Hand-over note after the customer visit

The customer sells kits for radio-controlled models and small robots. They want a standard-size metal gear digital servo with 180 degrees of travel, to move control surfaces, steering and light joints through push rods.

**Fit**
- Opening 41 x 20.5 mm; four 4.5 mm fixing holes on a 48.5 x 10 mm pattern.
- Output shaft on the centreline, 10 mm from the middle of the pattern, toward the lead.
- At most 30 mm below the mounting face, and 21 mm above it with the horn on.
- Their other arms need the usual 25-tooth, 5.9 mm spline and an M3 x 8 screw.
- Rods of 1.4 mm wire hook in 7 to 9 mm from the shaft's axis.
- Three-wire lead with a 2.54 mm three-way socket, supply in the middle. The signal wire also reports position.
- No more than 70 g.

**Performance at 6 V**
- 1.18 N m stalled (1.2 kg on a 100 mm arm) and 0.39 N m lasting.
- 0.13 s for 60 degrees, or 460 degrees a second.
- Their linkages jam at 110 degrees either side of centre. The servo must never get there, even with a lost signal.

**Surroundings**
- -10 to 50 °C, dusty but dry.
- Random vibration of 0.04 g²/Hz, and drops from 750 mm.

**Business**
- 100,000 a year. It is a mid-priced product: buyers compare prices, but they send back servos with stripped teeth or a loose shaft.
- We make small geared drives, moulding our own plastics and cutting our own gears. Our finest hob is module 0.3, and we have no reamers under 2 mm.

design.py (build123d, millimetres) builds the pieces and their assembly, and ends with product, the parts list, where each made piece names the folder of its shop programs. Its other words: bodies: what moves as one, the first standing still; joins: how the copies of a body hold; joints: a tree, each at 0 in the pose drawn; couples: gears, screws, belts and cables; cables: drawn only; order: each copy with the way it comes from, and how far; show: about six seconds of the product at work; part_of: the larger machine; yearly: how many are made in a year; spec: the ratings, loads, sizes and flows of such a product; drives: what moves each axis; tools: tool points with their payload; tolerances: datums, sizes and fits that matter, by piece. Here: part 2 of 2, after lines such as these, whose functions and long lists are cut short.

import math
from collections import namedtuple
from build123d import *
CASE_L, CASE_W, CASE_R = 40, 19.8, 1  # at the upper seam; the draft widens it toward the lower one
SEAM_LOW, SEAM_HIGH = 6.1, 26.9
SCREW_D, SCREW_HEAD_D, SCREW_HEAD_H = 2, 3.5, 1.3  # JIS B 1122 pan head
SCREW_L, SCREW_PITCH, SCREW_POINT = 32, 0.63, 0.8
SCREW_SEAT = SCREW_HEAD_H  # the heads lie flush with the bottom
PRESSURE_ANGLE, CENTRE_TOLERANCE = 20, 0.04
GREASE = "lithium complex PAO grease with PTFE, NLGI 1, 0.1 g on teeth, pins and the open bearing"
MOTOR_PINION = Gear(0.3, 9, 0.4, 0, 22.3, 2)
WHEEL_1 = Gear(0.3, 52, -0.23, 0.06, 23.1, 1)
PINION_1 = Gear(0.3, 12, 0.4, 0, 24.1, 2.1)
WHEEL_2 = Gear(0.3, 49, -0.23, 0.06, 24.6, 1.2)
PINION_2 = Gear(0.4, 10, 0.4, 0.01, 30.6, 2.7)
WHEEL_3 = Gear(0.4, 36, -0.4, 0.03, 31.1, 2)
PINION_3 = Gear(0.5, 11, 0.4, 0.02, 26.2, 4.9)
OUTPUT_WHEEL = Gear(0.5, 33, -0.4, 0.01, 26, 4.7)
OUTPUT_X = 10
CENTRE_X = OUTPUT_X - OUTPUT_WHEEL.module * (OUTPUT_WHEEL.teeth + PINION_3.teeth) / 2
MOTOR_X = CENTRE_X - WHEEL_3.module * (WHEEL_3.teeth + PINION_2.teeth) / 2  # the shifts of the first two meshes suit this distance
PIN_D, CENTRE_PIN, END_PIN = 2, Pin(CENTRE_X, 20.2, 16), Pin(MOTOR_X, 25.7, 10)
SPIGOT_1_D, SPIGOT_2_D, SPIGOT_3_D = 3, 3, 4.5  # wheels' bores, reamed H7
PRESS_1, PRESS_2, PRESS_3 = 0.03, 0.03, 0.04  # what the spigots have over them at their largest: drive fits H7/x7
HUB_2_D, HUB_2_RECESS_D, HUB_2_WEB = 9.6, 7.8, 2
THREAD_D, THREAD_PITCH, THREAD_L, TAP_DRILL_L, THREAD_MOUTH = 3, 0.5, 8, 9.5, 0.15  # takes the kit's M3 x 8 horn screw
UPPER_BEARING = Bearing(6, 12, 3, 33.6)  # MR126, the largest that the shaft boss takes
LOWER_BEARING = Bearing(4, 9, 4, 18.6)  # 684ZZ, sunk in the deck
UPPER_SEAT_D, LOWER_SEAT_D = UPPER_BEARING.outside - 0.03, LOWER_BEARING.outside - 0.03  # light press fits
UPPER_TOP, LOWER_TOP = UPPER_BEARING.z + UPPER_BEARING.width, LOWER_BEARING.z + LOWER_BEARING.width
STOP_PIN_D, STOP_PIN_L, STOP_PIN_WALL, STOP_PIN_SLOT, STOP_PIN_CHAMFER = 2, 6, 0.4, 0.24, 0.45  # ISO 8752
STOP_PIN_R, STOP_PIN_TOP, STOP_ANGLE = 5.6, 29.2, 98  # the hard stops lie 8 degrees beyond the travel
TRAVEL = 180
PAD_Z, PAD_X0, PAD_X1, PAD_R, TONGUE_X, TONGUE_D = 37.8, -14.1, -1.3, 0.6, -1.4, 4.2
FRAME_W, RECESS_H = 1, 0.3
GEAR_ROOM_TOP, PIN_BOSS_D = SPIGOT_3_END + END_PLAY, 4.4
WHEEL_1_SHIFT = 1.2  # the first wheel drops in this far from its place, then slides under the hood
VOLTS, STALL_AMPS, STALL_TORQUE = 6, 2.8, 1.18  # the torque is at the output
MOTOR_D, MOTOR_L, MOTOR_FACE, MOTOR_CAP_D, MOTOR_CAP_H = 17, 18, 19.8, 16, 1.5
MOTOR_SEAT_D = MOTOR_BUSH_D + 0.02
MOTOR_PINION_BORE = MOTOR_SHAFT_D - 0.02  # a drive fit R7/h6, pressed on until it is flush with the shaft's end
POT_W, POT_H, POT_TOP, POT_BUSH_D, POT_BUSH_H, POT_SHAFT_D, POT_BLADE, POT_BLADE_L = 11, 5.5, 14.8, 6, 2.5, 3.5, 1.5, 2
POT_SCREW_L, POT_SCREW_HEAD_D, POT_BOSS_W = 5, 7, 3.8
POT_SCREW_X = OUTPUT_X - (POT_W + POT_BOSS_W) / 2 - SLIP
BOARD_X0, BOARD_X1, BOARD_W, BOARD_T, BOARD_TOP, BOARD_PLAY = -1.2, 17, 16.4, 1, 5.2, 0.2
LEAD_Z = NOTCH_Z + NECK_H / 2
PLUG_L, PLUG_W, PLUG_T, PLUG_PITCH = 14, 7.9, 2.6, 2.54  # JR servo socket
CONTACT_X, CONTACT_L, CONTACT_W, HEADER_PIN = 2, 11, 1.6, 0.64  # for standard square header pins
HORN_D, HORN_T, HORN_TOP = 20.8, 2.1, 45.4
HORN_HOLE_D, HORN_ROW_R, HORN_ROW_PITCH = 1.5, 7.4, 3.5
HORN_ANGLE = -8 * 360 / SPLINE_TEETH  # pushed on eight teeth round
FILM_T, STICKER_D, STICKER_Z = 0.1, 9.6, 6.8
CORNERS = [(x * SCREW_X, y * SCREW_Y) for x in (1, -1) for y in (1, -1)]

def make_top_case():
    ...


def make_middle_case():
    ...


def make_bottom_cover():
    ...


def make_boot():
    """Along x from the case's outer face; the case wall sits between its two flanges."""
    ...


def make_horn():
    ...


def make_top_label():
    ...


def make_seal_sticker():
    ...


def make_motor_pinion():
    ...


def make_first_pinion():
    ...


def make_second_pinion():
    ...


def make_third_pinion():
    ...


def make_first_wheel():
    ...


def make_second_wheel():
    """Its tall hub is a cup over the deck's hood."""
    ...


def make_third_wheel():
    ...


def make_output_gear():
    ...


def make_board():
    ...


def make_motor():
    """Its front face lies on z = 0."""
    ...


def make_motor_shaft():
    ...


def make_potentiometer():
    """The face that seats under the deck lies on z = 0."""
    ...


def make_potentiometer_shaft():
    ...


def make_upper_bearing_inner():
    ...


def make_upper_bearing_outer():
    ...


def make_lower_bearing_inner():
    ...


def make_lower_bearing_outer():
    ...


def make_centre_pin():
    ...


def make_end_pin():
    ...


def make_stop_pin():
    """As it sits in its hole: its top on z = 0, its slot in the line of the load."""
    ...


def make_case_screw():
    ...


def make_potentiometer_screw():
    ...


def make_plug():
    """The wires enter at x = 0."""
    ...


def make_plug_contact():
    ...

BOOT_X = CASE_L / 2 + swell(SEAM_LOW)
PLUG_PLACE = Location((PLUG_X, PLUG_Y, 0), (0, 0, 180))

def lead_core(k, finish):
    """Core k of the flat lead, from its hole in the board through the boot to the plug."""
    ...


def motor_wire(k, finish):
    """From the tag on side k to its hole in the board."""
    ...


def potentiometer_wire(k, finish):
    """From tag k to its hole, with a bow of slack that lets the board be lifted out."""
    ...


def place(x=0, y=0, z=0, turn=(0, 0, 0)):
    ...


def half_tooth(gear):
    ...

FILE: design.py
if __name__ == "__main__":
    case_screw, plug_contact = make_case_screw(), make_plug_contact()
    assembly = Compound(children=[
        place() * make_middle_case(),  # Middle case-1
        place() * make_top_case(),  # Top case-1
        place() * make_bottom_cover(),  # Bottom cover-1
        *[place(x, y, SCREW_SEAT, (180, 0, 0)) * case_screw for x, y in CORNERS],  # Case screw
        place(MOTOR_X, 0, MOTOR_FACE) * make_motor(),  # Motor-1
        place(MOTOR_X, 0, MOTOR_FACE) * make_motor_shaft(),  # Motor shaft-1
        place(MOTOR_X) * make_motor_pinion(),  # Motor pinion-1
        place(CENTRE_X, turn=half_tooth(WHEEL_1)) * make_first_wheel(),  # First wheel-1
        place(CENTRE_X, turn=half_tooth(PINION_1)) * make_first_pinion(),  # First pinion-1
        place(MOTOR_X) * make_second_wheel(),  # Second wheel-1
        place(MOTOR_X) * make_second_pinion(),  # Second pinion-1
        place(CENTRE_X, turn=half_tooth(WHEEL_3)) * make_third_wheel(),  # Third wheel-1
        place(CENTRE_X) * make_third_pinion(),  # Third pinion-1
        place(OUTPUT_X) * make_output_gear(),  # Output gear-1
        place(OUTPUT_X + STOP_PIN_R, 0, STOP_PIN_TOP) * make_stop_pin(),  # Stop pin-1
        place(CENTRE_X, 0, CENTRE_PIN.z) * make_centre_pin(),  # Centre pin-1
        place(MOTOR_X, 0, END_PIN.z) * make_end_pin(),  # End pin-1
        place(OUTPUT_X, 0, UPPER_BEARING.z) * make_upper_bearing_inner(),  # Upper bearing inner ring-1
        place(OUTPUT_X, 0, UPPER_BEARING.z) * make_upper_bearing_outer(),  # Upper bearing outer ring-1
        place(OUTPUT_X, 0, LOWER_BEARING.z) * make_lower_bearing_inner(),  # Lower bearing inner ring-1
        place(OUTPUT_X, 0, LOWER_BEARING.z) * make_lower_bearing_outer(),  # Lower bearing outer ring-1
        place(OUTPUT_X, 0, POT_TOP) * make_potentiometer(),  # Potentiometer-1
        place(OUTPUT_X, 0, POT_TOP) * make_potentiometer_shaft(),  # Potentiometer shaft-1
        place(POT_SCREW_X, 0, POT_TOP - POT_H, (180, 0, 0)) * make_potentiometer_screw(),  # Potentiometer screw-1
        place(0, 0, BOARD_TOP, (180, 0, 0)) * make_board(),  # Control board-1
        place(BOOT_X, 0, LEAD_Z) * make_boot(),  # Cable boot-1
        place(OUTPUT_X, turn=(0, 0, HORN_ANGLE)) * make_horn(),  # Horn-1
        place((PAD_X0 + PAD_X1) / 2, 0, PAD_Z - RECESS_H) * make_top_label(),  # Top label-1
        place(-BOOT_X, 0, STICKER_Z, (0, -90, 0)) * make_seal_sticker(),  # Seal sticker-1
        PLUG_PLACE * make_plug(),  # Plug-1
        *[PLUG_PLACE * Location((CONTACT_X, k * PLUG_PITCH, PLUG_T / 2)) * plug_contact for k in (-1, 0, 1)],  # Plug contact
    ])

UP, DOWN = [0, 0, 1], [0, 0, -1]
BLACK = "#2b2a2e plastic"
MOTOR = "brushed DC motor 17 x 18, 6 V, 19500 rpm, stall 0.0075 N m at 2.8 A"
POTENTIOMETER = "servo potentiometer 11 mm, 5k linear, 220 degrees"
ROD_COS, ROD_SIN = math.cos(math.radians(HORN_ANGLE)), math.sin(math.radians(HORN_ANGLE))
ROD_AT = [OUTPUT_X + HORN_ROW_R * ROD_COS, HORN_ROW_R * ROD_SIN, HORN_TOP]  # the horn's innermost hole, where a push rod pulls hardest
PLUG = "JR servo plug, 3-way socket 2.54 mm, 3 A, with crimp contacts"


def hinge(name, body, x, z, **more):
    return {"name": name, "type": "hinge", "on": "case", "moves": body, "at": [x, 0, z], "axis": UP, **more}


def bought_screw(head, length, grams):
    return {"bought": f"{head} tapping screw {SCREW_D} x {length}, cross recess, blunt end", "material": "steel", "finish": "nickel", "grams": grams,
            "threads": [{"male": True, "d": SCREW_D, "pitch": -SCREW_PITCH, "from": [0, 0, 0], "to": [0, 0, -length]}]}


def centre(x, z):
    return {"at": [x, 0, z], "position": CENTRE_TOLERANCE}


def drive_fit(d, z, band):
    return {"features": [{"at": [d / 2, 0, z], "size": band, "ra": 0.8}]}


product = {
    "name": "Metal gear digital servo, standard size, 180 degrees",
    "yearly": 100000,
    "part_of": "radio-controlled model or small robot",
    "pieces": {
        "Top case": {"folder": "top_case", "material": "PA6-GF30", "finish": BLACK},
        "Middle case": {"folder": "middle_case", "material": "PA6-GF30", "finish": BLACK},
        "Bottom cover": {"folder": "bottom_cover", "material": "PA6-GF30", "finish": BLACK},
        "Horn": {"folder": "horn", "material": "PA6-GF30", "finish": BLACK},
        "Cable boot": {"folder": "cable_boot", "material": "TPE", "finish": "black rubber"},
        "Motor pinion": {"folder": "motor_pinion", "material": "alloy steel 42CrMo4", "finish": "blackened steel"},
        "First wheel": {"folder": "first_wheel", "material": "brass C360", "finish": "brass"},
        "First pinion": {"folder": "first_pinion", "material": "phosphor bronze", "finish": "bronze"},
        "Second wheel": {"folder": "second_wheel", "material": "brass C360", "finish": "brass"},
        # The third stage has the highest flank pressure: its steel is quenched and tempered bar of 30 HRC, and the pinion runs greased on its hard pin
        "Second pinion": {"folder": "second_pinion", "material": "alloy steel 42CrMo4", "finish": "steel"},
        "Third wheel": {"folder": "third_wheel", "material": "alloy steel 42CrMo4", "finish": "steel"},
        "Third pinion": {"folder": "third_pinion", "material": "phosphor bronze", "finish": "bronze"},
        "Output gear": {"folder": "output_gear", "material": "brass C360", "finish": "brass"},
        "Control board": {"folder": "control_board", "material": "FR4", "finish": "green"},
        "Top label": {"folder": "top_label", "material": "PET", "finish": "black plastic"},
        "Seal sticker": {"folder": "seal_sticker", "material": "PET", "finish": "white plastic"},
        "Case screw": bought_screw("pan-head", SCREW_L, 0.7),
        "Potentiometer screw": bought_screw("washer-head", POT_SCREW_L, 0.25),
        "Centre pin": {"bought": f"hardened dowel pin {PIN_D} h6 x {CENTRE_PIN.length}, steel, ground", "material": "hardened steel, 60 HRC", "finish": "ground steel", "grams": 0.39},
        "End pin": {"bought": f"hardened dowel pin {PIN_D} h6 x {END_PIN.length}, steel, ground", "material": "hardened steel, 60 HRC", "finish": "ground steel", "grams": 0.25},
        "Stop pin": {"bought": f"slotted spring pin ISO 8752 {STOP_PIN_D} x {STOP_PIN_L}, heavy duty, 2.82 kN", "material": "spring steel", "finish": "oiled spring steel", "grams": 0.09},
        "Upper bearing inner ring": {"bought": "ball bearing MR126 6 x 12 x 3, open", "material": "bearing steel", "finish": "ground steel", "grams": 0.4},
        "Upper bearing outer ring": {"bought": "ball bearing MR126 6 x 12 x 3, open", "material": "bearing steel", "finish": "ground steel", "grams": 0.85},
        "Lower bearing inner ring": {"bought": "ball bearing 684ZZ 4 x 9 x 4", "material": "bearing steel", "finish": "ground steel", "grams": 0.3},
        "Lower bearing outer ring": {"bought": "ball bearing 684ZZ 4 x 9 x 4", "material": "bearing steel", "finish": "ground steel", "grams": 0.7},
        "Motor": {"bought": MOTOR, "material": "steel", "finish": "zinc steel", "grams": 16.5},
        "Motor shaft": {"bought": MOTOR, "material": "steel", "finish": "steel", "grams": 0.3},
        "Potentiometer": {"bought": POTENTIOMETER, "material": "PBT", "finish": "black plastic", "grams": 1.1},
        "Potentiometer shaft": {"bought": POTENTIOMETER, "material": "acetal (POM)", "finish": "black plastic", "grams": 0.1},
        "Plug": {"bought": PLUG, "material": "PBT", "finish": "black plastic", "grams": 0.25},
        "Plug contact": {"bought": PLUG, "material": "phosphor bronze", "finish": "gold", "grams": 0.06},
    },
    "bodies": {
        "case": ["Middle case-1"],
        "output": ["Output gear-1", "Stop pin-1", "Horn-1", "Upper bearing inner ring-1", "Lower bearing inner ring-1", "Potentiometer shaft-1"],
        "third gear": ["Third wheel-1", "Third pinion-1"],
        "second gear": ["Second wheel-1", "Second pinion-1"],
        "first gear": ["First wheel-1", "First pinion-1"],
        "rotor": ["Motor shaft-1", "Motor pinion-1"],
    },
    "joins": [
        ["Motor pinion-1", "Motor shaft-1", "press"],
        ["First wheel-1", "First pinion-1", "press"],
        ["Second wheel-1", "Second pinion-1", "press"],
        ["Third wheel-1", "Third pinion-1", "press"],
        ["Stop pin-1", "Output gear-1", "press"],
        ["Horn-1", "Output gear-1", "press"],  # pushed on without the kit's screw, which holds it down in use
        # The four rings and the two pins are light push fits; shoulders and blind sockets keep them once the case is shut
        ["Upper bearing inner ring-1", "Output gear-1", "press"],
        ["Lower bearing inner ring-1", "Output gear-1", "press"],
        ["Lower bearing outer ring-1", "Middle case-1", "press"],
        ["Upper bearing outer ring-1", "Top case-1", "press"],
        ["Centre pin-1", "Middle case-1", "press"],
        ["End pin-1", "Middle case-1", "press"],
        ["Motor-1", "Middle case-1", "glue"],
        ["Top label-1", "Top case-1", "glue"],
        ["Seal sticker-1", "Middle case-1", "glue"],
        ["Seal sticker-1", "Bottom cover-1", "glue"],
    ],
    "joints": [
        hinge("output", "output", OUTPUT_X, UPPER_BEARING.z, range=[-TRAVEL / 2, TRAVEL / 2]),
        hinge("third gear", "third gear", CENTRE_X, WHEEL_3.z),
        hinge("second gear", "second gear", MOTOR_X, PINION_2.z),
        hinge("first gear", "first gear", CENTRE_X, PINION_1.z),
        hinge("rotor", "rotor", MOTOR_X, MOTOR_FACE),
    ],
    "couples": [
        {"follows": "third gear", "drive": "output", "ratio": -OUTPUT_WHEEL.teeth / PINION_3.teeth, "between": ["Third pinion-1", "Output gear-1"]},
        {"follows": "second gear", "drive": "third gear", "ratio": -WHEEL_3.teeth / PINION_2.teeth, "between": ["Second pinion-1", "Third wheel-1"]},
        {"follows": "first gear", "drive": "second gear", "ratio": -WHEEL_2.teeth / PINION_1.teeth, "between": ["First pinion-1", "Second wheel-1"]},
        {"follows": "rotor", "drive": "first gear", "ratio": -WHEEL_1.teeth / MOTOR_PINION.teeth, "between": ["Motor pinion-1", "First wheel-1"]},
    ],
    # 12 kg cm stalled and 0.13 s for 60 degrees at 6 V; by estimate a third of the stall torque lasts
    "drives": [{"joint": "output", "by": ["Motor-1", "Motor shaft-1"], "rated": 0.39, "peak": STALL_TORQUE, "speed": 460, "brake": False}],
    "tools": [{"on": "Horn-1", "at": ROD_AT, "payload_kg": 1.2}],
    # Rails: +6V from the host through the red and brown cores to J1, 2.8 A at stall; +3V3 from regulator U2, 10 mA.
    # Motor: H-bridge Q1, Q2, Q4 and Q5, each with a gate line of its own, so that it drives, coasts or brakes; two wires to M1, red to the tag marked plus.
    # Potentiometer: three wires to RV1 (+3V3, wiper to the controller's ADC, ground).
    # Command pulse and position reply: the orange core to J1. There is no holding brake; the host stops it by cutting the supply.
    # The controller's firmware, loaded through TP1, keeps 10 microseconds between the two gates of a leg; it is no part of this design
    "cables": [
        lead_core(1, "#6b3a34 plastic"), lead_core(0, "#d0203a plastic"), lead_core(-1, "#f58a2e plastic"),
        motor_wire(-1, "red plastic"), motor_wire(1, "black plastic"),
        potentiometer_wire(-1, "black plastic"), potentiometer_wire(0, "white plastic"), potentiometer_wire(1, "red plastic"),
    ],
    "order": [
        {"put": ["Middle case-1"]},
        {"put": ["Lower bearing outer ring-1", "Lower bearing inner ring-1"], "from": UP, "travel": 12},
        {"group": "motor", "steps": [{"put": ["Motor-1", "Motor shaft-1"]}, {"put": ["Motor pinion-1"], "from": UP, "travel": 5}]},
        {"put": ["@motor"], "from": DOWN, "travel": 25},
        # Each of the three compound gears is reamed to size once its wheel is on, and is greased as it goes in
        {"group": "first gear", "steps": [{"put": ["First pinion-1"]}, {"put": ["First wheel-1"], "from": DOWN, "travel": 5}]},
        {"put": ["@first gear"], "path": [[WHEEL_1_SHIFT, 0, 0], [0, 0, 12]]},
        {"put": ["Centre pin-1", "End pin-1"], "from": UP, "travel": 12},
        {"group": "second gear", "steps": [{"put": ["Second pinion-1"]}, {"put": ["Second wheel-1"], "from": DOWN, "travel": 7}]},
        {"put": ["@second gear"], "from": UP, "travel": 14},
        {"group": "output gear", "steps": [{"put": ["Output gear-1"]}, {"put": ["Stop pin-1"], "from": DOWN, "travel": 14}]},
        {"put": ["@output gear"], "from": UP, "travel": 20},
        {"group": "third gear", "steps": [{"put": ["Third pinion-1"]}, {"put": ["Third wheel-1"], "from": UP, "travel": 5}]},
        {"put": ["@third gear"], "from": UP, "travel": 20},
        {"put": ["Upper bearing inner ring-1", "Upper bearing outer ring-1"], "from": UP, "travel": 12},
        {"put": ["Top case-1"], "from": UP, "travel": 20},
        # The potentiometer follows all the pressing; it goes in by hand, centred, with the slot in view through its sleeve
        {"put": ["Potentiometer-1", "Potentiometer shaft-1"], "from": DOWN, "travel": 25},
        {"put": ["Potentiometer screw-1"], "from": DOWN, "travel": 20},
        # The wires and the lead, with its boot and plug on it, are soldered to the board first and go in with it
        {"put": ["Control board-1"], "from": DOWN, "travel": 8},
        {"put": ["Cable boot-1"], "from": DOWN, "travel": 8},
        {"put": ["Bottom cover-1"], "from": DOWN, "travel": 8},
        {"put": [f"Case screw-{k}" for k in (1, 2, 3, 4)], "from": DOWN, "travel": 35},
        {"put": ["Top label-1"], "from": UP, "travel": 10},
        {"put": ["Seal sticker-1"], "from": [-1, 0, 0], "travel": 10},
        {"put": ["Horn-1"], "from": UP, "travel": 8},
        {"put": ["Plug-1", "Plug contact-1", "Plug contact-2", "Plug contact-3"], "from": UP, "travel": 10},
    ],
    "show": [
        {"move": {"output": 90}, "seconds": 1.2},
        {"move": {"output": -90}, "seconds": 2},
        {"move": {"output": 45}, "seconds": 1.4},
        {"move": {"output": -45}, "seconds": 0.9},
        {"move": {"output": 0}, "seconds": 0.6},
    ],
    "spec": {"grams": 56, "volts": VOLTS, "watts": round(VOLTS * STALL_AMPS, 1), "mates": [["Output gear-1", f"M{THREAD_D}"]], "grease": GREASE,
             "drop_mm": 750, "g2_per_hz": 0.04, "celsius": [-10, 50],
             "loads": [{"joint": "output", "newton_metres": STALL_TORQUE},
                       {"on": "Horn-1", "newtons": round(1000 * STALL_TORQUE / HORN_ROW_R), "way": [-ROD_SIN, ROD_COS, 0], "at": ROD_AT}]},
    # Centres of the pins and the motor, from the bearing seats; the moulds' core pins are trimmed to them after the first shots
    "tolerances": {
        "Middle case": {"datums": [[0, CASE_W / 2 - 0.3, SEAM_HIGH], [OUTPUT_X + LOWER_SEAT_D / 2, 0, LOWER_TOP - 2]], "features": [
            centre(CENTRE_X, CENTRE_PIN.z + 1), centre(MOTOR_X, END_PIN.z + 1), centre(MOTOR_X - MOTOR_SEAT_D / 2, MOTOR_FACE + 1),
            centre(OUTPUT_X + LOWER_SEAT_D / 2, LOWER_TOP - 2),
        ]},
        "Top case": {"datums": [[0, CASE_W / 2 - 0.3, SEAM_HIGH], [OUTPUT_X + UPPER_SEAT_D / 2, 0, UPPER_TOP - 1]], "features": [
            centre(CENTRE_X, GEAR_ROOM_TOP + 1), centre(MOTOR_X, GEAR_ROOM_TOP + 1), centre(OUTPUT_X + UPPER_SEAT_D / 2, UPPER_TOP - 1),
        ]},
        # The four press fits that carry the torque
        "Motor pinion": drive_fit(MOTOR_PINION_BORE, MOTOR_PINION.z + MOTOR_PINION.face / 2, "H7"),
        "First pinion": drive_fit(SPIGOT_1_D + PRESS_1, WHEEL_1.z + WHEEL_1.face / 2, "h7"),
        "Second pinion": drive_fit(SPIGOT_2_D + PRESS_2, PINION_2.z - HUB_2_WEB / 2, "h7"),
        "Third pinion": drive_fit(SPIGOT_3_D + PRESS_3, WHEEL_3.z + WHEEL_3.face / 2, "h7"),
    },
}
